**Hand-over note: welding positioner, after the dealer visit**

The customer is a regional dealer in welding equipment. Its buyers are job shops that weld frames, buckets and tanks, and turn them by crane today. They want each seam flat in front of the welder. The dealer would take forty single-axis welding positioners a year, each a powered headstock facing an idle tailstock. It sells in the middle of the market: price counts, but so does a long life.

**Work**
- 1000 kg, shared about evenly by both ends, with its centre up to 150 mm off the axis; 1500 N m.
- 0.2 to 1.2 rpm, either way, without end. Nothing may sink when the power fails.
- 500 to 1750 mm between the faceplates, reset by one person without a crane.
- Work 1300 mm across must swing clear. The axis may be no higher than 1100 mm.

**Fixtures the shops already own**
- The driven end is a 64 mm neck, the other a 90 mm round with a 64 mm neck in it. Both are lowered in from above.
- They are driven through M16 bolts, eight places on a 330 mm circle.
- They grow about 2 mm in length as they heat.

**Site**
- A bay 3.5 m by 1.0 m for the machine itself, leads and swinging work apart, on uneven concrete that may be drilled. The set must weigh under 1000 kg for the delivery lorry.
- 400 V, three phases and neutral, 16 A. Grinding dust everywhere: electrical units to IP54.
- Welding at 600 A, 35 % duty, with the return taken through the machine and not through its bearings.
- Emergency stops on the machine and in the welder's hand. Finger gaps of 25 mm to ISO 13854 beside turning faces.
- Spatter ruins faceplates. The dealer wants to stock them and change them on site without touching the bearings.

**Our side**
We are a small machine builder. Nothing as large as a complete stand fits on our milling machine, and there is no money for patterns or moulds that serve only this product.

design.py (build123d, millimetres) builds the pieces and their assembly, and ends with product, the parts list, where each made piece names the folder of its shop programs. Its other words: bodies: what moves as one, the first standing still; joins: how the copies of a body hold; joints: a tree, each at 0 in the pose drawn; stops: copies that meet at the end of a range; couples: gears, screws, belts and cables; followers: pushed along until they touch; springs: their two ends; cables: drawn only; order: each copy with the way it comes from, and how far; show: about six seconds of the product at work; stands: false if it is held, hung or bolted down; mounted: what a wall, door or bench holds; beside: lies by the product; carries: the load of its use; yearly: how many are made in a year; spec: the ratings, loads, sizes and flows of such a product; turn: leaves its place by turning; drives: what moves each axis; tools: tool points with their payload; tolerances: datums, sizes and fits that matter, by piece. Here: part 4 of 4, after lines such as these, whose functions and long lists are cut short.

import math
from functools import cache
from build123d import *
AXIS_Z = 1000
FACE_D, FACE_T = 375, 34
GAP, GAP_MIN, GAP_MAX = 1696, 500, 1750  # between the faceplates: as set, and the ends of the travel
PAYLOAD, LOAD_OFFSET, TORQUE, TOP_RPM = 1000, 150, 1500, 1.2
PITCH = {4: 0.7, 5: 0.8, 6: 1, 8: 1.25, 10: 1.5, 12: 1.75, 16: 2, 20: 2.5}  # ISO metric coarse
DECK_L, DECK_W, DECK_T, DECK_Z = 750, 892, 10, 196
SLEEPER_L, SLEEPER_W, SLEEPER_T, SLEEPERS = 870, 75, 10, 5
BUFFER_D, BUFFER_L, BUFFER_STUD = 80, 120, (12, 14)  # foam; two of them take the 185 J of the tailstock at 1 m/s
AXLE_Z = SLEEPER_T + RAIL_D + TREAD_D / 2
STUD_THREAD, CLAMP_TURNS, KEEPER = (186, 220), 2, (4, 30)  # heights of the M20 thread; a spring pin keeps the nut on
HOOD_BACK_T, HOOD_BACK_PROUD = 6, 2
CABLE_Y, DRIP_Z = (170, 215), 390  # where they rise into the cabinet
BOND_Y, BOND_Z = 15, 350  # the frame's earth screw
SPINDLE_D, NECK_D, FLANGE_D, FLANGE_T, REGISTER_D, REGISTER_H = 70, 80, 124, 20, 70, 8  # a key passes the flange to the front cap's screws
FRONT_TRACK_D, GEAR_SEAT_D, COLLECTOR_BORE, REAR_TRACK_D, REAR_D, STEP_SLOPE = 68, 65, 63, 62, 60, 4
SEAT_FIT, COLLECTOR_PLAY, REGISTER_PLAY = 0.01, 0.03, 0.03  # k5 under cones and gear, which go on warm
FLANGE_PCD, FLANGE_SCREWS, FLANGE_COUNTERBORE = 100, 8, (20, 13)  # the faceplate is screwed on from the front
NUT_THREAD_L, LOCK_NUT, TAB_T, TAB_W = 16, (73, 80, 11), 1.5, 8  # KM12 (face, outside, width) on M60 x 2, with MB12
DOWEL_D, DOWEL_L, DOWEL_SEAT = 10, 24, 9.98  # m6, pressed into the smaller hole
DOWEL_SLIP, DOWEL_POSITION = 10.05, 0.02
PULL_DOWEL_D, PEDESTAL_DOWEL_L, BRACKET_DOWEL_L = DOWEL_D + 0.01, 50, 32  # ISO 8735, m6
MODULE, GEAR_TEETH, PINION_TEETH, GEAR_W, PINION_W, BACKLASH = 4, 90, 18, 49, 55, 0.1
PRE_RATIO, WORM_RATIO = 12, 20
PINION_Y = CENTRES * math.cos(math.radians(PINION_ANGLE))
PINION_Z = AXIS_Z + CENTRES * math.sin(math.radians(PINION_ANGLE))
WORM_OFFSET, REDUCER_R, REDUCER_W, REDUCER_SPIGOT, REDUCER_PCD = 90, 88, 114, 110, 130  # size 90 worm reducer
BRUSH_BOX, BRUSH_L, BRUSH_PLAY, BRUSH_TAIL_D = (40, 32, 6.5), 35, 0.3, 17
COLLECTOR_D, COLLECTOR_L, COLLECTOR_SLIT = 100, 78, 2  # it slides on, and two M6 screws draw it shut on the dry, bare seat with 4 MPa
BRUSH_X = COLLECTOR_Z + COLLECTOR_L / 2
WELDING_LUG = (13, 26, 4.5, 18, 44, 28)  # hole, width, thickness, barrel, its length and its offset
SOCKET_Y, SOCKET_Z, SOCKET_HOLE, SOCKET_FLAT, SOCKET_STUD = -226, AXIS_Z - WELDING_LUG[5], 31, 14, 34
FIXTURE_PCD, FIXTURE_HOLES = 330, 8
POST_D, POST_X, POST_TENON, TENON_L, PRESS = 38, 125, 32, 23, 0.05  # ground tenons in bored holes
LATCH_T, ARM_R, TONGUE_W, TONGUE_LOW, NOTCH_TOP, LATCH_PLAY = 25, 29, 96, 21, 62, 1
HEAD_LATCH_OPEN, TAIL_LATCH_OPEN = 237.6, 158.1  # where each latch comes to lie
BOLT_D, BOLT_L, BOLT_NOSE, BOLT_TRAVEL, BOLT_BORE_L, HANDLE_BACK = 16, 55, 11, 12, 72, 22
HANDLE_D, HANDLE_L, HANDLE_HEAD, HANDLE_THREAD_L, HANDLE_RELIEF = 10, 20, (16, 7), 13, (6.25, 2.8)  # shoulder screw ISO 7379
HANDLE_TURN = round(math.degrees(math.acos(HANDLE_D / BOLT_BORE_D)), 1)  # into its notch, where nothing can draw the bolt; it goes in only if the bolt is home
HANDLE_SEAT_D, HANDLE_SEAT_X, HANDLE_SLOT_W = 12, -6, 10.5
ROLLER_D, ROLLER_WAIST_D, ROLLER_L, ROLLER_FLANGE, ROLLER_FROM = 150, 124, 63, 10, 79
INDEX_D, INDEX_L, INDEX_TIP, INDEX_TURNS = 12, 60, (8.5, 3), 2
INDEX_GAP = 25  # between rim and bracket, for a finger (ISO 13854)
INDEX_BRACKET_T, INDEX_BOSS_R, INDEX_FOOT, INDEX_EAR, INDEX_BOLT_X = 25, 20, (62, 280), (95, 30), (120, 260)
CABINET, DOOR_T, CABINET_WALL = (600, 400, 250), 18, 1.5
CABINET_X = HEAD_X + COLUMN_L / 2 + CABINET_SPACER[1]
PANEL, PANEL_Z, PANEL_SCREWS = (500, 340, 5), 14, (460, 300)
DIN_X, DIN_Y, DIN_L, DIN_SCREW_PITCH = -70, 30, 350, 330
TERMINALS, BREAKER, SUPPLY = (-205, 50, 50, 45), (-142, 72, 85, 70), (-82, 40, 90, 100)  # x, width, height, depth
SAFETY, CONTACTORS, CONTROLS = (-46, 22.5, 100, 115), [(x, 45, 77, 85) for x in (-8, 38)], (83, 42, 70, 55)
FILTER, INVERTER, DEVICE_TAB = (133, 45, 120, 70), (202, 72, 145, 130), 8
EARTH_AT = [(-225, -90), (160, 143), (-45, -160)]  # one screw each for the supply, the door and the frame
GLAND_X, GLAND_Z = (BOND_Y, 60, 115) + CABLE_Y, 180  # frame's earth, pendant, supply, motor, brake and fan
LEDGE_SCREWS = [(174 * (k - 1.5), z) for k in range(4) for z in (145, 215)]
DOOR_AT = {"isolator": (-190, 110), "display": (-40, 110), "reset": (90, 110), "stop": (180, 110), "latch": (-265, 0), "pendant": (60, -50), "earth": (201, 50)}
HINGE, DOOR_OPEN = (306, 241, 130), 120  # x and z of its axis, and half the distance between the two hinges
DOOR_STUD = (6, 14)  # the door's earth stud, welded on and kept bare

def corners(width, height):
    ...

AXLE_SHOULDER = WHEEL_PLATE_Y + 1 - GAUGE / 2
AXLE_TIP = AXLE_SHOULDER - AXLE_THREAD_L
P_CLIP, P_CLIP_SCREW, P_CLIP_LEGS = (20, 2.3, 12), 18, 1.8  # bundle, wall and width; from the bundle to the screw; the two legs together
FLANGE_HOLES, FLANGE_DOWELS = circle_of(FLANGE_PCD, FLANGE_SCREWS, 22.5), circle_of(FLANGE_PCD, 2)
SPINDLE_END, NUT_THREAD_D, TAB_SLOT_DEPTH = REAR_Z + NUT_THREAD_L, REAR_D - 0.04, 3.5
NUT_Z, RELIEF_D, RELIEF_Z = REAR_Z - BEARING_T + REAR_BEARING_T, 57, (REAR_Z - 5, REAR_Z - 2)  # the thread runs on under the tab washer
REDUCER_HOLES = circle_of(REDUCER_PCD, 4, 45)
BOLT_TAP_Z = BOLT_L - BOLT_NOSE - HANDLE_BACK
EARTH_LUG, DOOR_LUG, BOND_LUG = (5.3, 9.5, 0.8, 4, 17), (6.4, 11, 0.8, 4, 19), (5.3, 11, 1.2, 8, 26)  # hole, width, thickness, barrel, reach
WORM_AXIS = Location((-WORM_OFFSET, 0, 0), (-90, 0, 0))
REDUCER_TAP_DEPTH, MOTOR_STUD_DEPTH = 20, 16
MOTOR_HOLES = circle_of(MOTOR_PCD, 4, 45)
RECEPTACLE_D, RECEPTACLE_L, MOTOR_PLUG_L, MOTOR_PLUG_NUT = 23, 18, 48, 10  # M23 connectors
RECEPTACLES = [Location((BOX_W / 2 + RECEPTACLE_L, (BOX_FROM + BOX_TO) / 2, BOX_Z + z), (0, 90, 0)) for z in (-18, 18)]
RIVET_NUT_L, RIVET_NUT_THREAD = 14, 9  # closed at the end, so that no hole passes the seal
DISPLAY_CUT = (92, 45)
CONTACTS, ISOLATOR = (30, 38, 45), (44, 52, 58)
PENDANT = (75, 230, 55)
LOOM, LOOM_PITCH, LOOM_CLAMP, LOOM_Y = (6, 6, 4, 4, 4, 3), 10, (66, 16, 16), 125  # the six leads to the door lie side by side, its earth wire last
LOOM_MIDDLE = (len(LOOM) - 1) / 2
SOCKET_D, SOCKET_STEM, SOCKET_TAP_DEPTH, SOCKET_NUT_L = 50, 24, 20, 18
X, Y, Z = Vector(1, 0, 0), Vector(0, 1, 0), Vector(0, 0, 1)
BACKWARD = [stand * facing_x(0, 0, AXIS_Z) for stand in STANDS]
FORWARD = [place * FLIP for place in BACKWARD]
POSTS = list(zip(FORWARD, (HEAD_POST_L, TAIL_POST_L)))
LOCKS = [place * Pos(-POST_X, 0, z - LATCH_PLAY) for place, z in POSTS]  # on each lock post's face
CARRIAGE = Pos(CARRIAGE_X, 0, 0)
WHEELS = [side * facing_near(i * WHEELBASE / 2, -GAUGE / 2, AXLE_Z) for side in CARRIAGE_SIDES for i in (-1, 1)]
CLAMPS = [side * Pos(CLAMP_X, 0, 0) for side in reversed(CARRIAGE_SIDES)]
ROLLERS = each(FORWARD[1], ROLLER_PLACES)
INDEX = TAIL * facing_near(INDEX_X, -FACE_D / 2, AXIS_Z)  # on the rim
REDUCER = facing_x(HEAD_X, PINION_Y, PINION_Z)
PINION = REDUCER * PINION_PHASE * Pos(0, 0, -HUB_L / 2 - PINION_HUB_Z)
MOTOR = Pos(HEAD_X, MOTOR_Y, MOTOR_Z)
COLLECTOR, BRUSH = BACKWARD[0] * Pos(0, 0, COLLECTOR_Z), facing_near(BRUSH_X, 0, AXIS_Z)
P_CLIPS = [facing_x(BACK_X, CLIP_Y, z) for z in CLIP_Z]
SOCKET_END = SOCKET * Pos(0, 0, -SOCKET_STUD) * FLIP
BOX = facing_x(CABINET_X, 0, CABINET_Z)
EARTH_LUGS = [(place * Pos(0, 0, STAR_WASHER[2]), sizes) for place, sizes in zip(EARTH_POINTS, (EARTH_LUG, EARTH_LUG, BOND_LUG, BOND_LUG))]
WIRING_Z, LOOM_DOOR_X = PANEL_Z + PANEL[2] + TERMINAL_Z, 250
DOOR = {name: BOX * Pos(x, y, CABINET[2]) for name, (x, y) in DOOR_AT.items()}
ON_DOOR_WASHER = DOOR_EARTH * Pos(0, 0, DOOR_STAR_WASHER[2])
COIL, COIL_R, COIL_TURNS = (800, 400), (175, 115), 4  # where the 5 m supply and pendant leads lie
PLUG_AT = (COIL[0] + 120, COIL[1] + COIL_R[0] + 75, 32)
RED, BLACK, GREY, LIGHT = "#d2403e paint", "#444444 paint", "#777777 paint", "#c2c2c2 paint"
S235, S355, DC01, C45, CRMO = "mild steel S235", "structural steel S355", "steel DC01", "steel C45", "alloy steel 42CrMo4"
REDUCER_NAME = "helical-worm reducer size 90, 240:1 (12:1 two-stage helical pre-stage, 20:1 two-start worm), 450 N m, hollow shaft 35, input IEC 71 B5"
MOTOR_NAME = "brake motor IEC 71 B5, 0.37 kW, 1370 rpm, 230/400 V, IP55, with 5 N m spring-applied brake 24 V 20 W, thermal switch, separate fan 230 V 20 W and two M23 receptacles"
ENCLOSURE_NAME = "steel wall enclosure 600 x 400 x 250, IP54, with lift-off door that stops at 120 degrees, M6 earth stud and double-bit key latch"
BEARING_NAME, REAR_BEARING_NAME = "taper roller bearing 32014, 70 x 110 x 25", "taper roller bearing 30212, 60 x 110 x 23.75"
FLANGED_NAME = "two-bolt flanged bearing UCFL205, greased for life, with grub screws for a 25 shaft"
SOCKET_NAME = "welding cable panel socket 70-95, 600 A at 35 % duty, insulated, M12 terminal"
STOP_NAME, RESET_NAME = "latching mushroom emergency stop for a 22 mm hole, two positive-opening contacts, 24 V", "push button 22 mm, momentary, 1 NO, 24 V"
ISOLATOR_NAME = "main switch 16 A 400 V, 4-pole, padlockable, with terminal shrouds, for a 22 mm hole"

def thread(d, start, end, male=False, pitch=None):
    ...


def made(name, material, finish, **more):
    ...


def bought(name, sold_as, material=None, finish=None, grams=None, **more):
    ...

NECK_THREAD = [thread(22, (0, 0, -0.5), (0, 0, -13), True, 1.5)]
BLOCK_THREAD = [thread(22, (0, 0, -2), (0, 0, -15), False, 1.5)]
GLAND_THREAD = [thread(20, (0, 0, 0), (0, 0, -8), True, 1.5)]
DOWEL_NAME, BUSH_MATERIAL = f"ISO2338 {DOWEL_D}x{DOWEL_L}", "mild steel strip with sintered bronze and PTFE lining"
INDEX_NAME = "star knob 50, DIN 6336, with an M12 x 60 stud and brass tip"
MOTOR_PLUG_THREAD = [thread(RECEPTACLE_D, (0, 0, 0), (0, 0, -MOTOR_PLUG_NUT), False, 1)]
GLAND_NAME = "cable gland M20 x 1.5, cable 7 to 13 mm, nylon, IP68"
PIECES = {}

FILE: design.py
for entry in [
    *[made(name, S235, BLACK) for name in ("Sleeper", "Clamp channel", "Deck", "Wheel plate", "Cross plate", "Edge bar", "Side plate", "Foot", "Head base side", "Tail base side",
                                           "Base wall", "Rib", "Bracket foot", "Bracket upright", "Bracket front", "Bracket gusset")],
    *[made(name, S355, BLACK) for name in ("Rail", "End stop", "Head top plate", "Tail top plate", "Pedestal", "Index bracket", "Clamp shoe", "Clamp sleeve")],
    *[made(name, S235, RED) for name in ("Head column", "Tail column", "Head column back", "Tail column back", "Hood back", "Cabinet spacer")],
    *[made(name, DC01, RED) for name in ("Hood", "Hood front", "Gap plate", "Hatch", "Tail cover", "Tail cover front", "Tail cover back")],
    *[made(name, C45, "zinc steel") for name in ("Wheel", "Floating wheel", "Axle spacer", "Front cap", "Rear cap", "Cup")],
    made("Bull gear", CRMO, "steel"), made("Flange wiper", "felt", "felt"), made("Motor collar", "rubber NBR", "black rubber"),
    *[made(name, CRMO, "zinc steel") for name in ("Head lock post", "Tail lock post", "Head pivot post", "Tail pivot post", "Roller pin", "Roller")],
    *[made(name, S355, "zinc steel") for name in ("Head faceplate", "Tail faceplate", "End washer", "Pin washer")],
    *[made(name, S355, "blackened steel") for name in ("Clamp plate", "Clamp key")],
    made("Clamp stud", S355, "blackened steel", threads=[thread(20, (0, 0, STUD_THREAD[0]), (0, 0, STUD_THREAD[1]), True)]),
    made("Axle", C45, "zinc steel", threads=[thread(20, (0, 0, AXLE_SHOULDER - 1.5 * PITCH[20]), (0, 0, AXLE_TIP), True)]),
    made("Lock bolt", CRMO, "zinc steel", threads=[thread(8, (HANDLE_SEAT_X, 0, BOLT_TAP_Z), (BOLT_D / 2, 0, BOLT_TAP_Z))]),
    made("Spindle", CRMO, "steel", threads=[thread(REAR_D, (0, 0, RELIEF_Z[1]), (0, 0, SPINDLE_END), True, 2)]), made("Pinion shaft", CRMO, "steel"),
    made("Latch", S355, RED), made("Cabinet ledge", DC01, BLACK), made("Mounting panel", S235, "zinc steel"),
    made("Collector ring", "copper", "copper"), made("Brush cap", S235, "zinc steel"), made("Brush holder", "phenolic laminate", "brown plastic"),
    made("Bolt spring", "spring steel", "steel"), made("Brush spring", "stainless steel 304", "stainless steel"), made("Flat rail", S355, BLACK),
    *[bought(name, code) for name, code in {
        "Wheel bearing inner ring": "BEARING 6205", "Wheel bearing outer ring": "BEARING 6205", "Axle washer": "ISO7089 M20", "Axle nut": "ISO7040 M20",
        "Clamp washer": "ISO7089 M20", "Clamp nut": "ISO4032 M20", "Cover screw": "ISO7380 M6x12", "Collector screw": "ISO4762 M6x25", "Door earth nut": "ISO4032 M6",
        "Pedestal washer": "ISO7089 M16", "Pedestal bolt": "ISO4017 M16x60", "Cap screw": "ISO4762 M6x20", "Flange screw": "ISO4762 M12x40", "Flange dowel": DOWEL_NAME, "Cup dowel": DOWEL_NAME,
        "Cup screw": "ISO4762 M16x70", "Latch rest pin": DOWEL_NAME, "Hatch screw": "ISO7380 M6x8", "Pivot nut": "ISO7040 M16", "Roller bolt": "ISO4017 M12x25", "Pinion bolt": "ISO4017 M12x30",
        "Bracket washer": "ISO7089 M12", "Bracket screw": "ISO4762 M12x40", "Reducer screw": "ISO10642 M10x30", "Motor stud": "ROD M8x35", "Motor nut": "ISO4032 M8", "Holder screw": "ISO4762 M8x130",
        "Brush cap screw": "ISO4762 M5x16", "Lug bolt": "ISO4017 M12x20", "Cabinet screw": "ISO4762 M8x16", "Panel screw": "ISO7380 M8x16", "Unit screw": "ISO7380 M4x8",
        "Earth screw": "ISO7380 M5x8", "Ledge screw": "ISO7380 M5x8", "Housing washer": "ISO7089 M12", "Housing bolt": "ISO4017 M12x30", "Top screw": "ISO10642 M12x45",
        "Foot jack screw": "ISO4026 M16x16", "Hole screw": "ISO4026 M16x30", "Gap screw": "ISO10642 M4x10", "Sleeper jack screw": "ISO4026 M12x12", "Pin bolt": "ISO10642 M12x30", "Index washer": "ISO7089 M12", "Index bolt": "ISO4017 M12x50", "Clip screw": "ISO7380 M5x8"}.items()],
    bought("Side screw", "ISO7380 M10x30", finish="zinc steel"),
    bought("Bolt handle", "shoulder screw 10 x 20, M8, ISO 7379, 12.9", "alloy steel 12.9", "blackened steel", 26.6, threads=[thread(8, (0, 0, -HANDLE_RELIEF[1]), (0, 0, -HANDLE_THREAD_L), True)]),
    bought("Pivot washer", "large or penny washer ISO7093 M16, 50 x 3, zinc steel", S235, "zinc steel", 41),
    bought("Disc spring", "disc spring DIN 2093 A 31.5, 2.45 high when free and 1.95 as fitted", "spring steel 51CrV4", "blackened steel", 7.8),
    bought("Flanged housing", FLANGED_NAME, "cast iron", "green paint", 535), bought("Flanged inner ring", FLANGED_NAME, "bearing steel 100Cr6", "ground steel", 86),
    *[bought(name, f"hardened pull dowel pin 10 m6 x {length}, ISO 8735, tapped M6, with air flat", "hardened steel", "ground steel", grams)
      for name, length, grams in (("Pedestal dowel", PEDESTAL_DOWEL_L, 27), ("Bracket dowel", BRACKET_DOWEL_L, 16))],
    bought("Collector washer", "conical spring washer DIN 6796 M6, 6.4 x 14 x 1.5, 2 high when free and 1.7 as fitted", "spring steel", "zinc steel", 1.4),
    bought("Keeper pin", "slotted roll pin 4 x 30", "spring steel", "blackened steel", 1.8),
    bought("Stop buffer", "cellular polyurethane buffer 80 x 120, 150 J and 5 kN at half its length, with an M12 stud cut to 14", "polyurethane foam", "black rubber", 400,
           threads=[thread(BUFFER_STUD[0], (0, 0, 0), (0, 0, -BUFFER_STUD[1]), True)]),
    bought("Wheel circlip", "bore circlip DIN 472 52 x 2, groove 55 x 2.15", "spring steel", "blackened steel", 9, flexible=True),
    bought("Gear circlip", "shaft circlip DIN 471 65 x 2.5, groove 62 x 2.65", "spring steel", "blackened steel", 18, flexible=True),
    bought("Post circlip", "shaft circlip DIN 471 32 x 1.5, groove 30.3 x 1.6", "spring steel", "blackened steel", 3.5, flexible=True),
    bought("Index screw", INDEX_NAME, "zinc steel with a brass tip", "zinc steel", 62, threads=[thread(INDEX_D, (0, 0, INDEX_TIP[1]), (0, 0, INDEX_L), True)]),
    bought("Index knob", INDEX_NAME, "pa6, glass-filled", "black plastic", 35),
    bought("Grease nipple", "straight cone-head grease nipple with ball valve, M6 x 1", "zinc steel", "zinc steel", 3.1, threads=[thread(6, (0, 0, -5.5), (0, 0, 0), True)]),
    bought("Spindle bearing cup", BEARING_NAME, "bearing steel 100Cr6", "ground steel", 230), bought("Spindle bearing cone", BEARING_NAME, "bearing steel 100Cr6", "ground steel", 610),
    bought("Rear bearing cup", REAR_BEARING_NAME, "bearing steel 100Cr6", "ground steel", 290), bought("Rear bearing cone", REAR_BEARING_NAME, "bearing steel 100Cr6", "ground steel", 590),
    bought("Inner seal", "rotary shaft seal 68 x 90 x 10, type A, nbr", "rubber NBR", "black rubber", 56),
    bought("Rear seal", "rotary shaft seal 62 x 90 x 10, type A, nbr", "rubber NBR", "black rubber", 60),
    bought("Front seal", "rotary shaft seal 80 x 100 x 10, type A, nbr", "rubber NBR", "black rubber", 62),
    bought("Lock nut", "bearing lock nut DIN 981 KM12, M60 x 2", C45, "steel", 160, threads=[thread(REAR_D, (0, 0, 0), (0, 0, LOCK_NUT[2]), False, 2)]),
    bought("Tab washer", "tab washer DIN 5406 MB12", DC01, "steel", 25),
    bought("Latch bush", "wrapped composite bush 20 x 23 x 20", BUSH_MATERIAL, "tin", 15), bought("Bolt bush", "wrapped composite bush 16 x 18 x 15", BUSH_MATERIAL, "tin", 6),
    bought("Roller bush", "wrapped composite bush 30 x 34 x 25", BUSH_MATERIAL, "tin", 38),
    bought("Gear key", "square-ended parallel key DIN6885 B 18 x 11 x 45, steel C45", C45, "steel", 70), bought("Pinion key", "parallel key DIN6885 A 10 x 8 x 80, steel C45", C45, "steel", 49),
    bought("Worm case", REDUCER_NAME, "aluminium", GREY, 7000, threads=[thread(10, (x, y, -REDUCER_W / 2), (x, y, REDUCER_TAP_DEPTH - REDUCER_W / 2)) for x, y in REDUCER_HOLES]),
    bought("Worm wheel", REDUCER_NAME, "phosphor bronze", "bronze", 4600), bought("Worm", REDUCER_NAME, "case-hardening steel 16MnCr5", "steel", 2200),
    bought("Pre-stage case", REDUCER_NAME, "aluminium", GREY, 2200, threads=[thread(8, (x, y, 0), (x, y, -MOTOR_STUD_DEPTH - 3)) for x, y in MOTOR_HOLES]),
    bought("Pre-stage input", REDUCER_NAME, "case-hardening steel 16MnCr5", "steel", 240),
    bought("Motor flange", MOTOR_NAME, "aluminium", GREY, 1300), bought("Motor stator", MOTOR_NAME, "aluminium", "#262626 paint", 4200), bought("Motor rotor", MOTOR_NAME, C45, "steel", 1900),
    bought("Brake magnet", MOTOR_NAME, S235, "zinc steel", 900), bought("Brake disc", MOTOR_NAME, "steel hub with linings", "black plastic", 80), bought("Motor cowl", MOTOR_NAME, DC01, GREY, 600),
    bought("Motor fan", MOTOR_NAME, "PA6", "black plastic", 550),
    bought("Terminal box", MOTOR_NAME, "aluminium", GREY, 350, threads=[thread(RECEPTACLE_D, place.position, (place * Pos(0, 0, -MOTOR_PLUG_NUT)).position, True, 1) for place in RECEPTACLES]),
    bought("Motor plug", "M23 power plug, 5 poles and earth, keyed, 630 V 28 A, IP67", "zinc", "nickel", 95, threads=MOTOR_PLUG_THREAD),
    bought("Brake plug", "M23 plug, 7 poles and earth, keyed otherwise than the power plug, 250 V 10 A, IP67", "zinc", "nickel", 95, threads=MOTOR_PLUG_THREAD),
    bought("Brush", "copper-graphite earthing brush 40 x 32 x 35 with a sleeved 95 mm2 braid, 600 A at 35 % duty", "copper graphite", "copper", 250),
    bought("Cable lug", "tubular cable lug, 90 degrees, for 95 mm2 and an M12 stud", "copper, tinned", "tin", 55),
    bought("Bond lug", "crimp lug DIN 46234 for a 16 mm2 earth wire, M5", "copper, tinned", "tin", 4),
    bought("Sealing washer", "steel washer with bonded EPDM face, 8.4 x 19, 2.5 as tightened", S235, "zinc steel", 2.5),
    bought("Earth lug", "crimp lug for a 2.5 mm2 earth wire, M5", "copper, tinned", "tin", 1), bought("Earth lock washer", "toothed lock washer DIN 6797 A 5.3", "spring steel", "zinc steel", 0.3),
    bought("Door earth lug", "crimp lug for a 2.5 mm2 earth wire, M6", "copper, tinned", "tin", 1.2), bought("Door earth washer", "toothed lock washer DIN 6797 A 6.4", "spring steel", "zinc steel", 0.4),
    bought("Holder washer", "wide washer ISO 7093, 8.4 x 24 x 2", S235, "zinc steel", 6), bought("Cable clamp", "self-adhesive flat cable clamp, foam-lined, 66 wide", "PA6", "grey plastic", 8),
    bought("Welding socket", SOCKET_NAME, "brass in PA6", "black plastic", 170,
           threads=[thread(SOCKET_STEM, (0, 0, -HOOD_BACK_T), (0, 0, -SOCKET_STUD), True, 1.5), thread(12, (0, 0, -SOCKET_STUD), (0, 0, SOCKET_TAP_DEPTH - SOCKET_STUD))]),
    bought("Socket nut", SOCKET_NAME, "brass in PA6", "black plastic", 50, threads=[thread(SOCKET_STEM, (0, 0, 0), (0, 0, SOCKET_NUT_L), False, 1.5)]),
    bought("Hole plug", "hole plug 20 mm, flat head 24, panel 0.8 to 3.2", "pa66", "black plastic", 1.3),
    bought("Tail plug", "snap-in blanking plug for a 90 mm hole in 2 mm sheet, head 100", "PA6", "dark grey plastic", 45),
    bought("P-clip", "rubber-lined steel P-clip for a 20 mm bundle, M5", "zinc steel", "zinc steel", 10),
    bought("Cabinet gland", GLAND_NAME, "PA6", "light grey plastic", 13, threads=GLAND_THREAD),
    bought("Gland nut", "hex lock nut M20x1.5, 24 across flats, 3 high", "brass", "nickel", 4, threads=[thread(20, (0, 0, 0), (0, 0, 3), False, 1.5)]),
    bought("Enclosure", ENCLOSURE_NAME, DC01, LIGHT, 9000, threads=[thread(8, (x, y, PANEL_Z), (x, y, PANEL_Z - 12)) for x, y in corners(*PANEL_SCREWS)]
           + [thread(5, (x, -CABINET[1] / 2, z), (x, RIVET_NUT_THREAD - CABINET[1] / 2, z)) for x, z in LEDGE_SCREWS]),
    bought("Door", ENCLOSURE_NAME, DC01, LIGHT, 4100, threads=[thread(DOOR_STUD[0], (*DOOR_AT["earth"], CABINET[2] - 2), (*DOOR_AT["earth"], CABINET[2] - 2 - DOOR_STUD[1]), True)]),
    bought("Door latch", ENCLOSURE_NAME, "zinc", "black plastic", 70),
    bought("DIN rail", f"top-hat rail EN 60715 35 x 7.5, {DIN_L} long", "galvanised steel DX51D", "zinc steel", 118),
    bought("Terminal row", "rail terminals 4 mm2, 8-way with 2 earth terminals", "PA6 V0", "grey plastic", 90),
    bought("Control terminals", "two-tier rail terminals 1.5 mm2, 16-way", "PA6 V0", "grey plastic", 110),
    bought("Circuit breaker", "miniature circuit breaker 3-pole + N, C6, 400 V", "PA6 V0", "white plastic", 380),
    bought("Power supply", "rail power supply 230 V to 24 V DC, 2.5 A, 60 W", "PC V0", "grey plastic", 330),
    bought("Safety relay", "two-channel safety relay 24 V DC 2 W with monitored reset and feedback loop, 4 NO", "PC V0", "yellow plastic", 200),
    bought("Brake contactor", "contactor 9 A, 3 poles and 2 NC mirror contacts (EN 60947-4-1), coil 24 V DC 4 W, with varistor", "PA6 V0", "grey plastic", 480),
    bought("Mains filter", "three-phase EMC filter 400 V 7 A", "aluminium", "aluminium", 500),
    bought("Inverter", "frequency inverter 400 V, 0.55 kW, 1.9 A (2.9 A for 60 s), with sensorless vector control, three-wire start, braking resistor and safe torque off", "PC-ABS V0", "dark grey plastic", 1100),
    bought("Isolator knob", ISOLATOR_NAME, "PA6", "red plastic", 45, threads=NECK_THREAD), bought("Isolator switch", ISOLATOR_NAME, "PA6 V0", "black plastic", 110, threads=BLOCK_THREAD),
    bought("Stop button", STOP_NAME, "PA6", "red plastic", 28, threads=NECK_THREAD), bought("Stop contacts", STOP_NAME, "PA6", "grey plastic", 32, threads=BLOCK_THREAD),
    bought("Reset button", RESET_NAME, "PA6", "blue plastic", 15, threads=NECK_THREAD), bought("Reset contacts", RESET_NAME, "PA6", "grey plastic", 20, threads=BLOCK_THREAD),
    bought("Display", "digital panel meter 96 x 48 with front gasket, 0-10 V input, 24 V 2 W", "PC-ABS V0", "black plastic", 150),
    bought("Pendant", "control pendant 24 V with speed potentiometer, direction switch, start and stop buttons, rapid button, emergency stop 2 NC and a rubber-coated magnet of 85 N", "PP", "yellow plastic", 720),
    bought("Mains plug", "CEE plug 16 A 400 V 3P+N+E, IEC 60309", "PA6", "red plastic", 170),
]:
    PIECES.update(entry)


def c(name, first=1, last=None):
    """The copies of a piece from first to last."""
    return [f"{name}-{k}" for k in range(first, (last or first) + 1)]


def one(*names, k=1):
    return [f"{name}-{k}" for name in names]


def nth(name, k, count):
    """The k-th set of count copies."""
    return c(name, (k - 1) * count + 1, k * count)


def spot(place, x=0, y=0, z=0):
    return [round(v, 3) for v in (place * Pos(x, y, z)).position]


def put(copies, way=None, travel=0, **more):
    return {"put": copies, **({"from": list(way), "travel": travel} if way is not None else {}), **more}


def group(name, steps, way=None, travel=0, **more):
    """Built aside, then brought in as one."""
    return [{"group": name, "steps": steps}, put([f"@{name}"], way, travel, **more)]


def welds(piece, *others):
    return [[piece, other, "weld"] for other in others]


ENDS = ((1, "head", X), (2, "tail", -X))  # each stand's number and name, and the way back from its faceplate
MOTOR_PARTS = one("Motor flange", "Motor stator", "Motor rotor", "Brake magnet", "Brake disc", "Motor cowl", "Motor fan", "Terminal box")
REDUCER_PARTS = one("Worm case", "Worm wheel", "Worm", "Pre-stage case", "Pre-stage input")
DIN_UNITS = one("Terminal row", "Circuit breaker", "Power supply", "Safety relay", "Control terminals") + c("Brake contactor", 1, 2)
DOOR_EARTH_SET = one("Door earth washer", "Door earth lug", "Door earth nut")
WHEEL_COPIES = c("Wheel", 1, 2) + c("Floating wheel", 1, 2)
RAILS = one("Rail", "Flat rail")
PEDESTAL_RINGS = (("Inner seal", "Spindle bearing cup"), ("Rear seal", "Rear bearing cup"))  # in the front and in the rear pedestal


def spindle_body(k, end):
    return (one("Spindle", "Spindle bearing cone", "Rear bearing cone", "Tab washer", "Lock nut", "Pivot washer", "Disc spring", "Pivot nut", "Bolt spring", "Bolt bush", k=k) + nth("Flange screw", k, 8) + nth("Hole screw", k, 8) + nth("Flange dowel", k, 2)
            + one(*[f"{end.title()} {name}" for name in ("faceplate", "pivot post", "lock post")]))


BODIES = {
    "frame": ["Foot-1"],
    "head spindle": spindle_body(1, "head") + one("Cup", "Cup dowel", "Cup screw", "Bull gear", "Collector ring")
    + [copy for name in ("Gear key", "Gear circlip", "Post circlip", "Collector washer", "Collector screw") for copy in c(name, 1, 2)],
    "pinion": one("Pinion shaft", "Pinion key", "Pinion bolt", "End washer", "Worm wheel", "Flanged inner ring"),
    "worm": ["Worm-1"],
    "rotor": one("Motor rotor", "Brake disc", "Pre-stage input"),
    "carriage": one("Deck", "Tail column", "Tail column back", "Tail top plate", "Tail cover", "Tail cover front", "Tail cover back", "Tail plug", "Index bracket")
    + one("Front cap", "Front seal", "Spindle bearing cup", "Inner seal", "Rear seal", "Rear bearing cup", "Rear cap", k=2)
    + [copy for name in ("Wheel plate", "Cross plate", "Clamp shoe", "Clamp sleeve", "Clamp washer", "Edge bar", "Side plate", "Tail base side", "Index washer", "Index bolt") for copy in c(name, 1, 2)]
    + [copy for name in ("Axle", "Axle spacer", "Axle washer", "Axle nut") for copy in c(name, 1, 4)] + c("Side screw", 1, 6) + c("Wheel bearing inner ring", 1, 8)
    + [copy for name in ("Base wall", "Rib", "Pedestal", "Grease nipple") for copy in nth(name, 2, 2)]
    + [copy for name in ("Cover screw", "Pedestal dowel", "Pedestal washer", "Pedestal bolt") for copy in nth(name, 2, 4)] + nth("Cap screw", 2, 12) + nth("Top screw", 2, 6),
    "index": one("Index screw", "Index knob"),
    "tail spindle": spindle_body(2, "tail") + c("Pin washer", 1, 4) + c("Pin bolt", 1, 4) + c("Roller pin", 1, 2) + c("End washer", 2, 3) + c("Roller bolt", 1, 2),
    **{f"wheel {k}": [copy, f"Wheel circlip-{k}"] + nth("Wheel bearing outer ring", k, 2) for k, copy in enumerate(WHEEL_COPIES, 1)},
    **{f"clamp {k}": one("Clamp plate", "Clamp key", "Clamp stud", "Keeper pin", k=k) for k in (1, 2)},
    **{f"clamp nut {k}": c("Clamp nut", k) for k in (1, 2)},
    **{f"roller {k}": c("Roller", k) + nth("Roller bush", k, 2) for k in (1, 2)},
    **{f"{end} latch": one("Latch", "Latch bush", "Latch rest pin", k=k) for k, end, _ in ENDS},
    **{f"{end} bolt": one("Lock bolt", "Bolt handle", k=k) for k, end, _ in ENDS},
    "door": one("Door", "Isolator knob", "Isolator switch", "Stop button", "Stop contacts", "Reset button", "Reset contacts", "Display", "Pendant") + DOOR_EARTH_SET + ["Cable clamp-2"],
    "door latch": ["Door latch-1"],
}

# Welds are MAG fillets, but the covers' corners are TIG welded and dressed. Screws in the drive and on what turns go in with thread locker.
# Bushes, seals and roll pins are sold larger than their bores; they are drawn at the bore's size
JOINS = [
    *[join for member in RAILS + c("Clamp channel", 1, 2) for join in welds(member, *c("Sleeper", 1, SLEEPERS))],
    *[join for k, rail, sleeper in ((1, 1, 1), (2, 2, 1), (3, 1, SLEEPERS), (4, 2, SLEEPERS)) for join in welds(f"End stop-{k}", RAILS[rail - 1], f"Sleeper-{sleeper}")],
    *welds("Deck-1", *c("Wheel plate", 1, 2), *c("Cross plate", 1, 2), *c("Clamp sleeve", 1, 2), *c("Edge bar", 1, 2), *c("Tail base side", 1, 2), *c("Base wall", 3, 4)),
    *[join for cross in c("Cross plate", 1, 2) for join in welds(cross, *c("Wheel plate", 1, 2))],
    *welds("Foot-1", *c("Head base side", 1, 2), *c("Base wall", 1, 2)),
    *[join for k, end in ((1, "Head"), (2, "Tail")) for join in [
        *[join for wall in nth("Base wall", k, 2) for join in welds(wall, *c(f"{end} base side", 1, 2))],
        *welds(f"{end} column-1", *c(f"{end} base side", 1, 2), f"Base wall-{2 * k}", f"{end} column back-1", f"Rib-{2 * k - 1}"),
        *welds(f"{end} column back-1", f"Base wall-{2 * k - 1}", f"Rib-{2 * k}"),
        *[[f"{end} faceplate-1", f"{end} {post} post-1", "press"] for post in ("pivot", "lock")],
        *[[f"{end} faceplate-1", pin, "press"] for pin in nth("Flange dowel", k, 2)],
        *[[f"{end} top plate-1", pin, "press"] for pin in nth("Pedestal dowel", k, 4)],
        [f"Latch-{k}", f"Latch bush-{k}", "press"], [f"Latch-{k}", f"Latch rest pin-{k}", "press"], [f"{end} lock post-1", f"Bolt bush-{k}", "press"],
        [f"Front cap-{k}", f"Front seal-{k}", "press"], *[[f"Spindle-{k}", ring, "press"] for ring in one("Spindle bearing cone", "Rear bearing cone", k=k)],
        *[[pedestal, ring, "press"] for pedestal, rings in zip(nth("Pedestal", k, 2), PEDESTAL_RINGS) for ring in one(*rings, k=k)],
        *welds(f"Clamp plate-{k}", f"Clamp stud-{k}", f"Clamp key-{k}"), *welds(f"Clamp shoe-{k}", f"Cross plate-{3 - k}", f"Clamp sleeve-{k}"),
        [f"Clamp stud-{k}", f"Keeper pin-{k}", "press"],
        ["Tail faceplate-1", f"Roller pin-{k}", "press"], *[[f"Roller-{k}", bush, "press"] for bush in nth("Roller bush", k, 2)]]],
    *[[copy, ring, "press"] for k, copy in enumerate(WHEEL_COPIES, 1) for ring in nth("Wheel bearing outer ring", k, 2)],
    *[["Head top plate-1", pin, "press"] for pin in c("Bracket dowel", 1, 2)], ["Spindle-1", "Collector ring-1", "clamp"],
    ["Head top plate-1", "Flange wiper-1", "glue"], ["Hood-1", "Motor collar-1", "glue"], ["Hood-1", "Hole plug-1", "snap"], ["Tail cover back-1", "Tail plug-1", "snap"],
    *welds("Hood-1", "Hood front-1", "Hood back-1"), *welds("Tail cover-1", "Tail cover front-1", "Tail cover back-1"),
    *welds("Bracket upright-1", "Bracket foot-1", "Bracket gusset-1"), *welds("Bracket foot-1", "Bracket gusset-1", "Bracket front-1"),
    *welds("Head column back-1", *c("Cabinet spacer", 1, 4)),
    ["Head faceplate-1", "Cup dowel-1", "press"], ["Door-1", "Display-1", "snap"], ["Door-1", "Pendant-1", "magnet"],
    ["Enclosure-1", "Cable clamp-1", "glue"], ["Door-1", "Cable clamp-2", "glue"],
    *[["DIN rail-1", unit, "snap"] for unit in DIN_UNITS],
]

CLAMP_RELEASE, CLAMP_DROP, INDEX_RELEASE = 360 * CLAMP_TURNS, PITCH[20] * CLAMP_TURNS, 360 * INDEX_TURNS
INDEX_OUT = 360 * math.ceil((INDEX_GAP + INDEX_BRACKET_T) / PITCH[INDEX_D])
CLAMPS_OFF = {f"clamp nut {k}": CLAMP_RELEASE for k in (1, 2)}
JOINTS = [
    {"name": "turn", "type": "hinge", "on": "frame", "moves": "head spindle", "at": spot(BACKWARD[0]), "axis": list(X)},
    {"name": "pinion", "type": "hinge", "on": "frame", "moves": "pinion", "at": spot(REDUCER), "axis": list(X)},
    {"name": "worm", "type": "hinge", "on": "frame", "moves": "worm", "at": spot(REDUCER * WORM_AXIS), "axis": list(Z)},
    {"name": "rotor", "type": "hinge", "on": "frame", "moves": "rotor", "at": spot(MOTOR), "axis": list(Z)},
    {"name": "carriage", "type": "slide", "on": "frame", "moves": "carriage", "at": spot(CARRIAGE, z=AXLE_Z), "axis": list(X), "range": [GAP - GAP_MAX, GAP - GAP_MIN], "after": CLAMPS_OFF,
     "lifts_off": True, "holds_by": ["Clamp plate-1", "Clamp channel-1"]},  # with the clamps slack, its weight keeps it on the rails
    {"name": "tail index", "type": "screw", "on": "carriage", "moves": "index", "at": spot(INDEX, z=INDEX_GAP + INDEX_BRACKET_T / 2), "axis": list(Y), "pitch": PITCH[INDEX_D],
     "range": [0, INDEX_OUT], "comes_out": True},
    {"name": "tail turn", "type": "hinge", "on": "carriage", "moves": "tail spindle", "at": spot(BACKWARD[1]), "axis": list(X), "after": {"tail index": INDEX_RELEASE},
     "holds_by": ["Index screw-1", "Tail faceplate-1"]},
    *[{"name": f"wheel {k}", "type": "hinge", "on": "carriage", "moves": f"wheel {k}", "at": spot(place), "axis": list(Y)} for k, place in enumerate(WHEELS, 1)],
    *[joint for k, place in enumerate(CLAMPS, 1) for joint in (
        {"name": f"clamp {k}", "type": "slide", "on": "carriage", "moves": f"clamp {k}", "at": spot(place, z=DECK_Z - DECK_T / 2), "axis": list(Z), "range": [-CLAMP_DROP, 0]},
        {"name": f"clamp nut {k}", "type": "screw", "on": f"clamp {k}", "moves": f"clamp nut {k}", "at": spot(place, z=DECK_Z), "axis": list(Z), "pitch": PITCH[20], "range": [0, CLAMP_RELEASE]})],
    *[{"name": f"roller {k}", "type": "hinge", "on": "tail spindle", "moves": f"roller {k}", "at": spot(place, z=ROLLER_FROM + ROLLER_L / 2), "axis": list(X)} for k, place in enumerate(ROLLERS, 1)],
    *[joint for (k, end, back), (place, z), lock, swing in zip(ENDS, POSTS, LOCKS, (HEAD_LATCH_OPEN, TAIL_LATCH_OPEN)) for joint in (
        {"name": f"{end} bolt", "type": "turn-slide", "on": f"{end} spindle", "moves": f"{end} bolt", "at": spot(lock, z=-HANDLE_BACK), "axis": list(back),
         "range": {"slide": [0, BOLT_TRAVEL], "turn": [-HANDLE_TURN, 0]}},
        {"name": f"{end} latch", "type": "hinge", "on": f"{end} spindle", "moves": f"{end} latch", "at": spot(place, POST_X, 0, z + LATCH_T / 2), "axis": list(back), "range": [0, swing],
         "after": {f"{end} bolt.slide": BOLT_TRAVEL}, "holds_by": [f"Lock bolt-{k}", f"Latch-{k}"]})],  # the bolt is drawn back only to open; it shuts by its ramp

    {"name": "door", "type": "hinge", "on": "frame", "moves": "door", "at": spot(BOX, HINGE[0], 0, HINGE[1]), "axis": list(Z), "range": [0, DOOR_OPEN], "after": {"door latch": 90}, "lifts_off": True,
     "holds_by": ["Door latch-1", "Enclosure-1"]},
    {"name": "door latch", "type": "hinge", "on": "door", "moves": "door latch", "at": spot(DOOR["latch"]), "axis": list(X)},
]
STOPS = [
    {"joint": "carriage", "at": GAP - GAP_MAX, "between": ["Wheel-1", "Stop buffer-1"]}, {"joint": "carriage", "at": GAP - GAP_MIN, "between": ["Wheel-2", "Stop buffer-3"]},
    *[{"joint": f"clamp nut {k}", "at": at, "between": [f"Clamp nut-{k}", f"{other}-{k}"]} for k in (1, 2) for at, other in ((0, "Clamp washer"), (CLAMP_RELEASE, "Keeper pin"))],
    *[{"joint": f"{end} bolt.{way}", "at": at, "between": [f"Bolt handle-{k}", f"{end.title()} lock post-1"]}
      for k, end, _ in ENDS for way, at in (("slide", 0), ("slide", BOLT_TRAVEL), ("turn", 0), ("turn", -HANDLE_TURN))],
    *[{"joint": f"{end} latch", "at": 0, "between": [f"Latch rest pin-{k}", f"{end.title()} lock post-1"]} for k, end, _ in ENDS],
    {"joint": "head latch", "at": HEAD_LATCH_OPEN, "between": ["Latch-1", "Cup-1"]}, {"joint": "tail latch", "at": TAIL_LATCH_OPEN, "between": ["Latch-2", "Roller-2"]},
    {"joint": "tail index", "at": 0, "between": ["Index screw-1", "Tail faceplate-1"]}, {"joint": "door", "at": DOOR_OPEN, "between": ["Door-1", "Enclosure-1"]},
]
COUPLES = [
    {"follows": "pinion", "drive": "turn", "ratio": -GEAR_TEETH / PINION_TEETH, "between": ["Pinion shaft-1", "Bull gear-1"]},
    {"follows": "worm", "drive": "pinion", "ratio": WORM_RATIO, "between": ["Worm-1", "Worm wheel-1"], "unit": True},
    {"follows": "rotor", "drive": "worm", "ratio": PRE_RATIO, "between": ["Pre-stage input-1", "Worm-1"], "unit": True},
    *[{"follows": f"wheel {k}", "drive": "carriage", "friction": True, "between": [copy, RAILS[(k - 1) // 2]]} for k, copy in enumerate(WHEEL_COPIES, 1)],
]
FOLLOWERS = [{"joint": f"clamp {k}", "between": [f"Clamp nut-{k}", f"Clamp washer-{k}"], "toward": -1} for k in (1, 2)]  # each clamp hangs by its nut
SPRINGS = [
    *[{"copy": f"Bolt spring-{k}", "from": [f"{end} spindle", spot(lock, z=-BOLT_BORE_L)], "to": [f"{end} bolt", spot(lock, z=BOLT_NOSE - BOLT_L)]}
      for (k, end, _), lock in zip(ENDS, LOCKS)],
]


def stand_steps(k, end):
    return [put(c(f"{end} base side", 1, 2), Z, 300), put(nth("Base wall", k, 2), Z, 300), put(one(f"{end} column"), Z, 50), put(one(f"{end} column back"), X if k == 1 else -X, 60),
            put(nth("Rib", k, 2), Z, 60), put(one(f"{end} top plate"), Z, 50), put(nth("Top screw", k, 6), Z, 60)]


def pedestal_steps(n, seal, cup, outward):
    return [put(c("Pedestal", n)), put([seal], outward, 60), put([cup], outward, 50), put(c("Grease nipple", n), Z, 20)]


def spindle_steps(k, end, back):
    """The group is set down on the bare top plate, with the rear cone 1 short and the bolts slack in their 17.5 holes.
    Each pedestal is clocked square to the spindle, to 0.03 across its face, and bolted; the lock nut sets the preload; only then are the dowel holes drilled and reamed."""
    screws, (front, rear) = nth("Cap screw", k, 12), [one(*rings, k=k) for rings in PEDESTAL_RINGS]
    gear = [put(["Gear circlip-1"], back, 260), put(["Gear key-1"], Y, 20), put(["Gear key-2"], -Y, 20), *[put([copy], back, 260) for copy in ("Bull gear-1", "Gear circlip-2", "Collector ring-1")],
            put(c("Collector washer", 1, 2), Y, 40), put(c("Collector screw", 1, 2), Y, 60)]
    return [
        *group(f"{end} spindle", [
            put(c("Spindle", k)), *group(f"{end} cap", [put(c("Front cap", k)), put(c("Front seal", k), back, 30)], back, 320), put(c("Spindle bearing cone", k), back, 300),
            *group(f"{end} front pedestal", pedestal_steps(2 * k - 1, *front, -back), back, 300), put(screws[:6], -back, 60), *(gear if k == 1 else []),
            *group(f"{end} rear pedestal", pedestal_steps(2 * k, *rear, back), back, 80), put(c("Rear bearing cone", k), back, 60)], Z, 250),
        put(nth("Pedestal washer", k, 4), Z, 30), put(nth("Pedestal bolt", k, 4), Z, 80), put(c("Tab washer", k), back, 30), put(c("Lock nut", k), back, 30),
        put(nth("Pedestal dowel", k, 4), Z, 60), put(c("Rear cap", k), back, 40), put(screws[6:], back, 40)]


def faceplate_steps(k, end, back):
    """Built on the bench, and screwed on from the front."""
    End = end.title()
    if k == 1:
        keep, seat = [put(c("Post circlip", 1, 2), back, 20)], [put(["Cup dowel-1"], -back, 30), put(["Cup-1"], -back, 30), put(["Cup screw-1"], -back, 150)]
    else:
        keep = [put(c("Roller pin", 1, 2), -back, 50), put(c("Pin washer", 1, 4), back, 20), put(c("Pin bolt", 1, 4), back, 40)]
        seat = [*[step for n in (1, 2) for step in group(f"roller {n}", [put(c("Roller", n)), *[put([bush], -back, 70) for bush in nth("Roller bush", n, 2)]], -back, 80)],
                put(c("End washer", 2, 3), -back, 30), put(c("Roller bolt", 1, 2), -back, 40)]
    return [
        *group(f"{end} faceplate", [
            put(one(f"{End} faceplate")), put(nth("Hole screw", k, 8), -back, 50), put(one(f"{End} pivot post", f"{End} lock post"), -back, 50), *keep, put(nth("Flange dowel", k, 2), back, 30),
            put(c("Bolt bush", k), -back, 30), put(c("Bolt spring", k), -back, 90), put(c("Lock bolt", k), -back, 60), put(c("Bolt handle", k), Y if k == 1 else -Y, 30)], -back, 40),
        put(nth("Flange screw", k, 8), -back, 70), *seat,
        *group(f"{end} latch", [put(c("Latch", k)), put(c("Latch bush", k), back, 40), put(c("Latch rest pin", k), back, 30)], -back, 70),
        *[put(c(name, k), -back, 40) for name in ("Pivot washer", "Disc spring", "Pivot nut")]]


def wheel_steps(k):
    out, rings = -Y if k < 3 else Y, list(zip(nth("Wheel bearing inner ring", k, 2), nth("Wheel bearing outer ring", k, 2)))
    return [put(c("Axle spacer", k), -Z, 100),
            *group(f"wheel {k}", [put([WHEEL_COPIES[k - 1]]), *[put(list(pair), out, 60) for pair in rings], put(c("Wheel circlip", k), out, 20)], path=[list(out * 10), list(-Z * 200)]),
            put(c("Axle", k), out, 180), put(c("Axle washer", k), -out, 40), put(c("Axle nut", k), -out, 40)]


MESH = Vector(0, PINION_Y, PINION_Z - AXIS_Z).normalized()
THROUGH_HATCH = [list(-X * 25), [0, 90, 40], list(X * 150)]
ORDER = [
    put(c("Sleeper", 1, SLEEPERS)), put(RAILS + c("Clamp channel", 1, 2), Z, 80), put(c("End stop", 1, 2), -X, 30), put(c("End stop", 3, 4), X, 30),
    put(c("Stop buffer", 1, 2), X, 40), put(c("Stop buffer", 3, 4), -X, 40),
    put(c("Sleeper jack screw", 1, 2 * SLEEPERS), Z, 30),
    *group("headstock", [
        put(["Foot-1"]), *stand_steps(1, "Head"), put(c("Cabinet spacer", 1, 4), X, 30), put(c("Foot jack screw", 1, 4), Z, 30), put(c("P-clip", 1, 2), X, 30), put(c("Clip screw", 1, 2), X, 30),
        *[put([copy], X, 30) for copy in ("Earth lock washer-4", "Bond lug-2", "Earth screw-4")], *spindle_steps(*ENDS[0]), put(["Flange wiper-1"], -X, 40), put(["Gap plate-1"], -X, 40), put(c("Gap screw", 1, 4), -X, 30), *faceplate_steps(*ENDS[0]),
        *group("drive", [
            put(["Bracket foot-1"]), put(one("Bracket upright", "Bracket front"), Z, 30), put(["Bracket gusset-1"], X, 30),
            *group("reducer", [put(REDUCER_PARTS), *group("pinion", [put(["Pinion shaft-1"]), put(["Pinion key-1"], PINION.x_axis.direction, 20)], -X, 200),
                               put(["End washer-1"], X, 20), put(["Pinion bolt-1"], X, 50), put(c("Motor stud", 1, 4), Z, 30)], X, 260),
            *[put(c("Reducer screw", k), path=[list(-X * 35), [0, math.copysign(90, y), 0]]) for k, (y, _) in enumerate(REDUCER_HOLES, 1)],
            put(one("Flanged housing", "Flanged inner ring"), -X, 60), put(c("Housing washer", 1, 2), -X, 20), put(c("Housing bolt", 1, 2), -X, 40)], MESH, 300),
        put(c("Bracket washer", 1, 4), Z, 20), put(c("Bracket screw", 1, 4), Z, 60), put(c("Bracket dowel", 1, 2), Z, 50),  # backlash is set, then the dowel holes are reamed
        put(["Brush holder-1"], -Y, 100), put(c("Holder washer", 1, 2), Z, 20), put(c("Holder screw", 1, 2), Z, 150), put(["Brush-1"], -Y, 90), put(["Brush spring-1"], -Y, 60),
        put(["Brush cap-1"], -Y, 30), put(c("Brush cap screw", 1, 4), -Y, 30),
        *group("hood", [put(["Hood-1"]), put(["Hood front-1"], -X, 20), put(["Hood back-1"], X, 20), put(["Hole plug-1"], Z, 20), put(["Welding socket-1"], X, 50), put(["Socket nut-1"], -X, 40)], Z, 420),
        put(c("Cover screw", 1, 4), Z, 30), put(["Motor collar-1"], Z, 80), *[put([copy], path=THROUGH_HATCH) for copy in ("Cable lug-1", "Lug bolt-1")],
        put(MOTOR_PARTS, Z, 60), *[put(c("Motor nut", k), path=[list(Z * 9.5), [x / 2, y / 2, 0]]) for k, (x, y) in enumerate(MOTOR_HOLES, 1)],
        put(one("Motor plug", "Brake plug"), X, 30), put(["Hatch-1"], X, 30), put(c("Hatch screw", 1, 6), X, 30),
        put(["Enclosure-1"], X, 50), put(c("Sealing washer", 1, 4), X, 300), put(c("Cabinet screw", 1, 4), X, 300),
        *group("panel", [put(["Mounting panel-1"]), put(one("DIN rail", "Mains filter", "Inverter") + c("Earth lock washer", 1, 3), X, 30), put(c("Earth lug", 1, 2) + ["Bond lug-1"], X, 30),
                         put(c("Unit screw", 1, 6) + c("Earth screw", 1, 3), X, 30), put(DIN_UNITS, X, 30)], X, 300),
        put(c("Panel screw", 1, 4), X, 260), put(["Cable clamp-1"], path=[list(-Y * 20), list(X * 220)]),
        put(c("Cabinet gland", 1, 5), -Z, 30), put(c("Gland nut", 1, 5), Z, 30), put(["Cabinet ledge-1"], -Z, 60), put(c("Ledge screw", 1, 8), -Z, 30),
        *group("door", [put(one("Door", "Door latch")), put(one("Isolator knob", "Stop button", "Reset button", "Display"), X, 100), put(one("Isolator switch", "Stop contacts", "Reset contacts") + ["Cable clamp-2"], -X, 40),
                        *[put([copy], -X, 30) for copy in DOOR_EARTH_SET]],
               turn={"at": spot(BOX, HINGE[0], 0, HINGE[1]), "axis": list(Z), "angle": 90}, way=Z, travel=30),
        put(["Pendant-1"], X, 30)], X, 100),
    *[step for k in (2, 1) for step in group(f"clamp {k}", [put(c("Clamp plate", k)), put(one("Clamp stud", "Clamp key", k=k), Z, 40)], -X, 1000)],
    *group("tailstock", [
        put(["Deck-1"]), put(c("Wheel plate", 1, 2) + c("Edge bar", 1, 2) + c("Clamp sleeve", 1, 2), -Z, 30), put(c("Cross plate", 1, 2), -Z, 130), put(c("Clamp shoe", 1, 2), -Z, 30), *stand_steps(2, "Tail"),
        *[step for k in range(1, 5) for step in wheel_steps(k)],
        put(["Side plate-1"], -Y, 30), put(["Side plate-2"], Y, 30), put(c("Side screw", 1, 3), -Y, 50), put(c("Side screw", 4, 6), Y, 50),
        *spindle_steps(*ENDS[1]), *faceplate_steps(*ENDS[1]),
        put(["Index bracket-1"], Z, 30), put(c("Index washer", 1, 2), Z, 20), put(c("Index bolt", 1, 2), Z, 70), put(one("Index screw", "Index knob"), Y, 60),
        *group("tail cover", [put(["Tail cover-1"]), put(["Tail cover front-1"], X, 20), put(["Tail cover back-1"], -X, 20), put(["Tail plug-1"], -X, 20)], Z, 300), put(c("Cover screw", 5, 8), Z, 30)], Z, 300),
    put(c("Clamp washer", 1, 2), Z, 90), put(c("Clamp nut", 1, 2), Z, 90), put(c("Keeper pin", 1, 2), -Y, 40), put(["Mains plug-1"], Z, 50),
]


def cable(d, finish, *legs):
    """Each leg is a body and the corners that lie on it; every corner is rounded to three and a half diameters."""
    bodies, points = zip(*[(body, Vector(corner)) for body, *way in legs for corner in way])
    headings = [(b - a).normalized() for a, b in zip(points, points[1:])]
    way = [(bodies[0], points[0], headings[0])]
    for body, corner, before, after in zip(bodies[1:], points[1:], headings, headings[1:]):
        back = 3.5 * d * math.tan(math.radians(before.get_angle(after)) / 2)
        way += [(body, corner - before * back, before), (body, corner + after * back, after)]
    way.append((bodies[-1], points[-1], headings[-1]))
    return {"d": d, "finish": finish, "through": [[body, [round(v, 2) for v in point], [round(v, 4) for v in heading]] for body, point, heading in way]}


def coiled(d, finish, radius, lead_in, lead_out):
    """A lead whose spare length lies in rings on the floor; it joins them on the -x side and leaves on the -y side."""
    quarters = range(4 * COIL_TURNS)
    rings = [["frame", [round(COIL[0] - radius * math.cos(k * math.pi / 2), 2), round(COIL[1] + radius * math.sin(k * math.pi / 2), 2), round((d + 1) * (0.5 + (quarters[-1] - k) / 4), 2)],
              [round(math.sin(k * math.pi / 2)), round(math.cos(k * math.pi / 2)), 0]] for k in quarters]
    return {"d": d, "finish": finish, "through": cable(d, finish, *lead_in)["through"] + rings + cable(d, finish, *lead_out)["through"]}


def inside(x, y, z=WIRING_Z):
    return spot(BOX, x, y, z)


def terminal(device, side, dx=0, z=WIRING_Z):
    """On a unit's upper (1) or lower (-1) row."""
    return device[0] + dx, DIN_Y + side * device[2] / 2, z


def link(d, finish, start, end, lane):
    """From one unit's terminal along a lane to another's."""
    return cable(d, finish, ["frame", inside(*start), inside(start[0], lane, start[2]), inside(end[0], lane, end[2]), inside(*end)])


def loom_lane(k):
    """How high, and how far from the cabinet's back, the k-th lead of the loom runs to its clamp."""
    return 178 - 7 * k, WIRING_Z + k * LOOM_PITCH


def in_loom(k, finish, lead_in, x, lead_out):
    """The k-th lead of the loom, which hangs in a loop between two clamps beside the hinges, and leaves its lane on the door at x.
    The shortest loop is 400 long, where the open door needs 240."""
    (lane, back), low = loom_lane(k), k * LOOM_PITCH - 60
    wall, side = CABINET[0] / 2 - CABINET_WALL - LOOM_CLAMP[2] / 2, LOOM_DOOR_X + (LOOM_MIDDLE - k) * LOOM_PITCH
    return cable(LOOM[k], finish, ["frame", *lead_in, inside(wall, lane, back), inside(wall, low, back)],
                 ["door", inside(side, low, ON_DOOR_Z), inside(side, lane, ON_DOOR_Z), inside(x, lane, ON_DOOR_Z), *lead_out])


def to_door(k, finish, device, dx, control, block, to_dx=0):
    """From a unit's upper row to a control on the door."""
    (x, y), (lane, back) = DOOR_AT[control], loom_lane(k)
    start = terminal(device, 1, dx, back)
    return in_loom(k, finish, [inside(*start), inside(start[0], lane, back)], x + to_dx, [inside(x + to_dx, y + block[1] / 2, ON_DOOR_Z)])


def door_earth(k):
    """From its lug on the panel to its lug on the door's stud."""
    start, end = EARTH_ENDS[1], Vector(spot(ON_DOOR_WASHER, DOOR_LUG[4], 0, DOOR_LUG[3] / 2))
    bend = start + Y * 40
    return in_loom(k, EARTH, [start, bend, inside(bend.Y, *loom_lane(k))], DOOR_AT["earth"][0], [end + Z * 20, end])


def from_motor(d, k, end):
    """From its plug down behind the hood, through the clips, and by a drip loop up into the cabinet."""
    (x, y, z), down, low = spot(MOTOR * RECEPTACLES[k], z=MOTOR_PLUG_L), spot(P_CLIPS[0], (k - 0.5) * P_CLIP[0] / 2, 0, P_CLIP[0] / 2 + P_CLIP[1])[:2], DRIP_Z - 15 * k
    return cable(d, "black rubber", ["frame", (x, y, z), (x + 35, y, z), (*down, z - 100), (*down, low), (CABINET_X + GLAND_Z, CABLE_Y[k], low),
                                     inside(CABLE_Y[k], -145 - 10 * k, GLAND_Z), inside(end[0], -95 - 30 * k, end[2]), inside(*end)])


def gland_way(x, end, lane):
    """From a unit's terminal out through a gland in the cabinet's floor."""
    return ["frame", inside(*end), inside(end[0], lane, end[2]), inside(x, lane - 15, GLAND_Z), (CABINET_X + GLAND_Z, x, 300)]


ON_DOOR_Z = CABINET[2] - 2 - LOOM_CLAMP[2] / 2
LUG_END = spot(SOCKET_END, 0, WELDING_LUG[5], WELDING_LUG[4])
EARTH_ENDS = [Vector(spot(place, sizes[4], 0, sizes[3] / 2)) for place, sizes in EARTH_LUGS]
PENDANT_END = spot(DOOR["pendant"], 0, -PENDANT[1] / 2 - 22, PENDANT[2] - 15)
POWER, CONTROL, EARTH = "black plastic", "blue plastic", "green plastic"

# Supply rails:
#   400 V, 3 phases, N and PE, 16 A plug: 5 x 1.5 lead, terminals, main switch, C6 breaker; 1.9 A, 2.9 A at peak.
#   0 to 400 V, 8 to 53 Hz, from the inverter behind its filter: motor, 1.1 A, by a screened 4 x 1.5 cable that also earths it.
#     Its vector control adds the slip, up to 4.3 Hz, so that 0.2 rpm holds as the offset load rises and falls; its resistor takes the 100 W of a falling load.
#   230 V, L1 and N behind the breaker: power supply, 0.4 A; motor fan, 0.1 A, over the third pole of the first brake contactor.
#   24 V DC, 2.5 A, from the power supply: safety relay 0.1 A; two contactor coils, 0.17 A each; brake, 0.85 A, over two poles of each contactor in series.
#   24 V and 10 V, from the inverter's own terminals: display, 0.1 A; the pendant's switches and speed knob.
# Each coil is fed through the inverter's brake relay and a contact of its own in the safety relay, so the brake lifts only while the motor gives torque, and either contactor alone drops it.
# Their mirror contacts lie in series in the safety relay's feedback loop and in the start button's line: if one sticks, the other drops the brake, and neither start nor reset is taken (ISO 13849-1, category 3).
# Brake, fan and the thermal switch share one 7 x 0.75 cable; the switch goes on to an input of the inverter. There is no encoder: the display reads the speed that the inverter works out, by its 0 to 10 V output.
# The pendant's 12 x 0.5 lead ends on the control terminals; its emergency stop goes on to the safety relay, and its other controls to the inverter.
# The run command is a three-wire circuit: the start button sets it, and it holds through the stop button, fed from the first safe torque off channel. The direction switch alone starts nothing.
# Both emergency stops open the safety relay's two channels, whose four contacts cut both safe torque off inputs, and with them the run command, and drop both contactors, so that the brake falls in.
# The reset button only arms the relay: after it, as after a loss of mains, nothing turns until start is pressed again (EN 60204-1, ISO 13850).
# Protective earth goes from its terminal to the panel, which earths the case, on through the loom to a lug and nut on the door's stud and, in 16 mm2, to the frame.
# The welding return runs from the brush by its own braid to the socket, clear of the bearings and of protective earth.
# Each lead holds all the cores of its circuit, out and back, and is drawn as one strand
CABLES = [
    coiled(11, "black rubber", COIL_R[0], [gland_way(GLAND_X[2], terminal(TERMINALS, -1), -125)],
           [["frame", (COIL[0] - COIL_R[0] - 40, COIL[1] - 60, 6), (COIL[0] - COIL_R[0] - 40, PLUG_AT[1], 6), (PLUG_AT[0] - 60, PLUG_AT[1], PLUG_AT[2]), PLUG_AT]]),
    to_door(0, POWER, TERMINALS, 0, "isolator", ISOLATOR, -10), to_door(1, POWER, BREAKER, 0, "isolator", ISOLATOR, 10),
    to_door(2, CONTROL, INVERTER, 20, "display", (0, DISPLAY_CUT[1])), to_door(3, CONTROL, SAFETY, 5, "reset", CONTACTS), to_door(4, CONTROL, SAFETY, -5, "stop", CONTACTS),
    link(6, POWER, terminal(BREAKER, -1, -20), terminal(FILTER, -1), -85), link(6, POWER, terminal(FILTER, 1), terminal(INVERTER, 1, -15), 135),
    link(4, POWER, terminal(BREAKER, -1, 24), terminal(SUPPLY, -1), -40), link(4, POWER, terminal(BREAKER, -1, 3), terminal(CONTACTORS[0], -1, -15), -65),
    link(4, CONTROL, terminal(SUPPLY, 1), terminal(SAFETY, 1, -7), 100), link(4, CONTROL, terminal(SAFETY, 1, 7), terminal(CONTACTORS[0], 1), 100),
    link(4, CONTROL, terminal(SAFETY, 1, 7, WIRING_Z + 24), terminal(CONTACTORS[1], 1, 0, WIRING_Z + 24), 100), link(4, CONTROL, terminal(CONTACTORS[0], -1, 8), terminal(CONTACTORS[1], -1, -8), -35),
    link(4, CONTROL, terminal(SAFETY, -1, z=WIRING_Z + 25), terminal(INVERTER, -1, -25, WIRING_Z + 25), -70),
    link(4, CONTROL, terminal(CONTACTORS[0], 1, 10, WIRING_Z + 12), terminal(INVERTER, 1, 5, WIRING_Z + 12), 125),
    link(4, CONTROL, terminal(CONTROLS, 1, z=WIRING_Z - 10), terminal(SAFETY, 1, z=WIRING_Z - 10), 112),
    link(5, CONTROL, terminal(CONTROLS, -1, 12, WIRING_Z + 12), terminal(INVERTER, -1, -10, WIRING_Z + 12), -72),
    from_motor(10, 0, terminal(INVERTER, -1, 15)), from_motor(9, 1, terminal(CONTACTORS[1], -1, 10, WIRING_Z + 10)),
    coiled(9, "grey rubber", COIL_R[1], [gland_way(GLAND_X[1], terminal(CONTROLS, -1, -8, WIRING_Z + 12), -95)],
           [["frame", (COIL[0] - 50, COIL[1] - 30, 10), (COIL[0] - 20, COIL[1] + 30, 40), (COIL[0] + 30, COIL[1], 120)], ["door", (PENDANT_END[0], PENDANT_END[1], 330), PENDANT_END]]),
    cable(3, EARTH, ["frame", inside(*terminal(TERMINALS, -1, -20)), inside(TERMINALS[0] - 20, -15), EARTH_ENDS[0] + Z * 20, EARTH_ENDS[0]]),
    door_earth(5),
    cable(7.5, EARTH, ["frame", EARTH_ENDS[2], (EARTH_ENDS[2].X, BOND_Y, EARTH_ENDS[2].Z), inside(BOND_Y, EARTH_AT[2][1], GLAND_Z), (CABINET_X + GLAND_Z, BOND_Y, 420), (EARTH_ENDS[3].X, BOND_Y, 420), EARTH_ENDS[3]]),
    cable(BRUSH_TAIL_D, "black rubber", ["frame", spot(BRUSH, z=COLLECTOR_D / 2 + BRUSH_L), (BRUSH_X, SOCKET_Y, AXIS_Z), LUG_END]),
]


def dowelled_flange(d, face_z, register_d, register_z):
    """Its two dowel holes are placed from the joint's face and the register."""
    return {"datums": [[0, FLANGE_PCD / 2, face_z], [0, register_d / 2, register_z]],
            "features": [{"at": [round(x), round(y), face_z + DOWEL_L / 4], "d": d, "size": "H7", "position": DOWEL_POSITION} for x, y in FLANGE_DOWELS]}


TOLERANCES = {
    "Spindle": dowelled_flange(DOWEL_SLIP, FACE_T, REGISTER_D - REGISTER_PLAY, FACE_T - REGISTER_H / 2),
    **{f"{end} faceplate": dowelled_flange(DOWEL_SEAT, -FACE_T, REGISTER_D, REGISTER_H / 2 - FACE_T) for end in ("Head", "Tail")},
    "together": [["Pedestal", "Head top plate"], ["Pedestal", "Tail top plate"], ["Bracket foot", "Head top plate"]],  # their dowel holes are drilled and reamed in one pass, once aligned and bolted
}

product = {
    "name": "Single-axis welding positioner",
    "yearly": 40,
    "pieces": PIECES, "bodies": BODIES, "joins": JOINS, "joints": JOINTS, "stops": STOPS, "couples": COUPLES, "followers": FOLLOWERS, "springs": SPRINGS, "cables": CABLES, "order": ORDER,
    "tolerances": TOLERANCES,
    # The two-start worm's lead is 11.6 degrees: 60 % efficient from rest and at 0.2 rpm (friction 0.125), and better when faster. The three gear stages give 91 %.
    # 2.58 N m x 1200 x 60 % x 91 % is 1690 N m at the faceplate, and the inverter's 150 % for a minute is 2540. The worm does not lock itself: the brake holds 5 N m x 1200.
    "drives": [{"joint": "turn", "by": ["Motor stator-1", "Motor rotor-1"], "rated": TORQUE, "peak": 1.5 * TORQUE, "speed": TOP_RPM * 6, "brake": True}],
    # The headstock alone turns the work against its offset; its weight, all put on that faceplate here, is shared by both stands
    "tools": [{"on": "Head faceplate-1", "at": spot(FORWARD[0], 0, LOAD_OFFSET), "payload_kg": PAYLOAD}],
    "carries": [{"on": ["Cup-1", "Roller-1", "Roller-2"], "newtons": 9.81 * PAYLOAD}],
    "stands": False, "mounted": ["Foot-1", *c("Sleeper", 1, SLEEPERS)], "beside": ["Mains plug-1"],
    "show": [
        {"move": {**CLAMPS_OFF, "head bolt.slide": BOLT_TRAVEL, "tail bolt.slide": BOLT_TRAVEL}, "seconds": 0.4},
        {"move": {"head latch": 110, "tail latch": 110, "carriage": 700}, "seconds": 1.6},
        {"move": {"head latch": 0, "tail latch": 0}, "seconds": 0.8},
        {"move": {"clamp nut 1": 0, "clamp nut 2": 0, "head bolt.slide": 0, "tail bolt.slide": 0}, "seconds": 0.4},
        {"move": {"head bolt.turn": -HANDLE_TURN, "tail bolt.turn": -HANDLE_TURN, "tail index": INDEX_RELEASE}, "seconds": 0.4},
        {"move": {"turn": 360, "tail turn": 360}, "seconds": 4, "steady": True},
    ],
    "spec": {"grams": 810000, "volts": 400, "watts": 370, "ip": 54, "mates": [["Head faceplate-1", f"PCD {FIXTURE_PCD}"], ["Tail faceplate-1", f"PCD {FIXTURE_PCD}"]],
             "loads": [{"joint": "turn", "newton_metres": TORQUE}]},
}
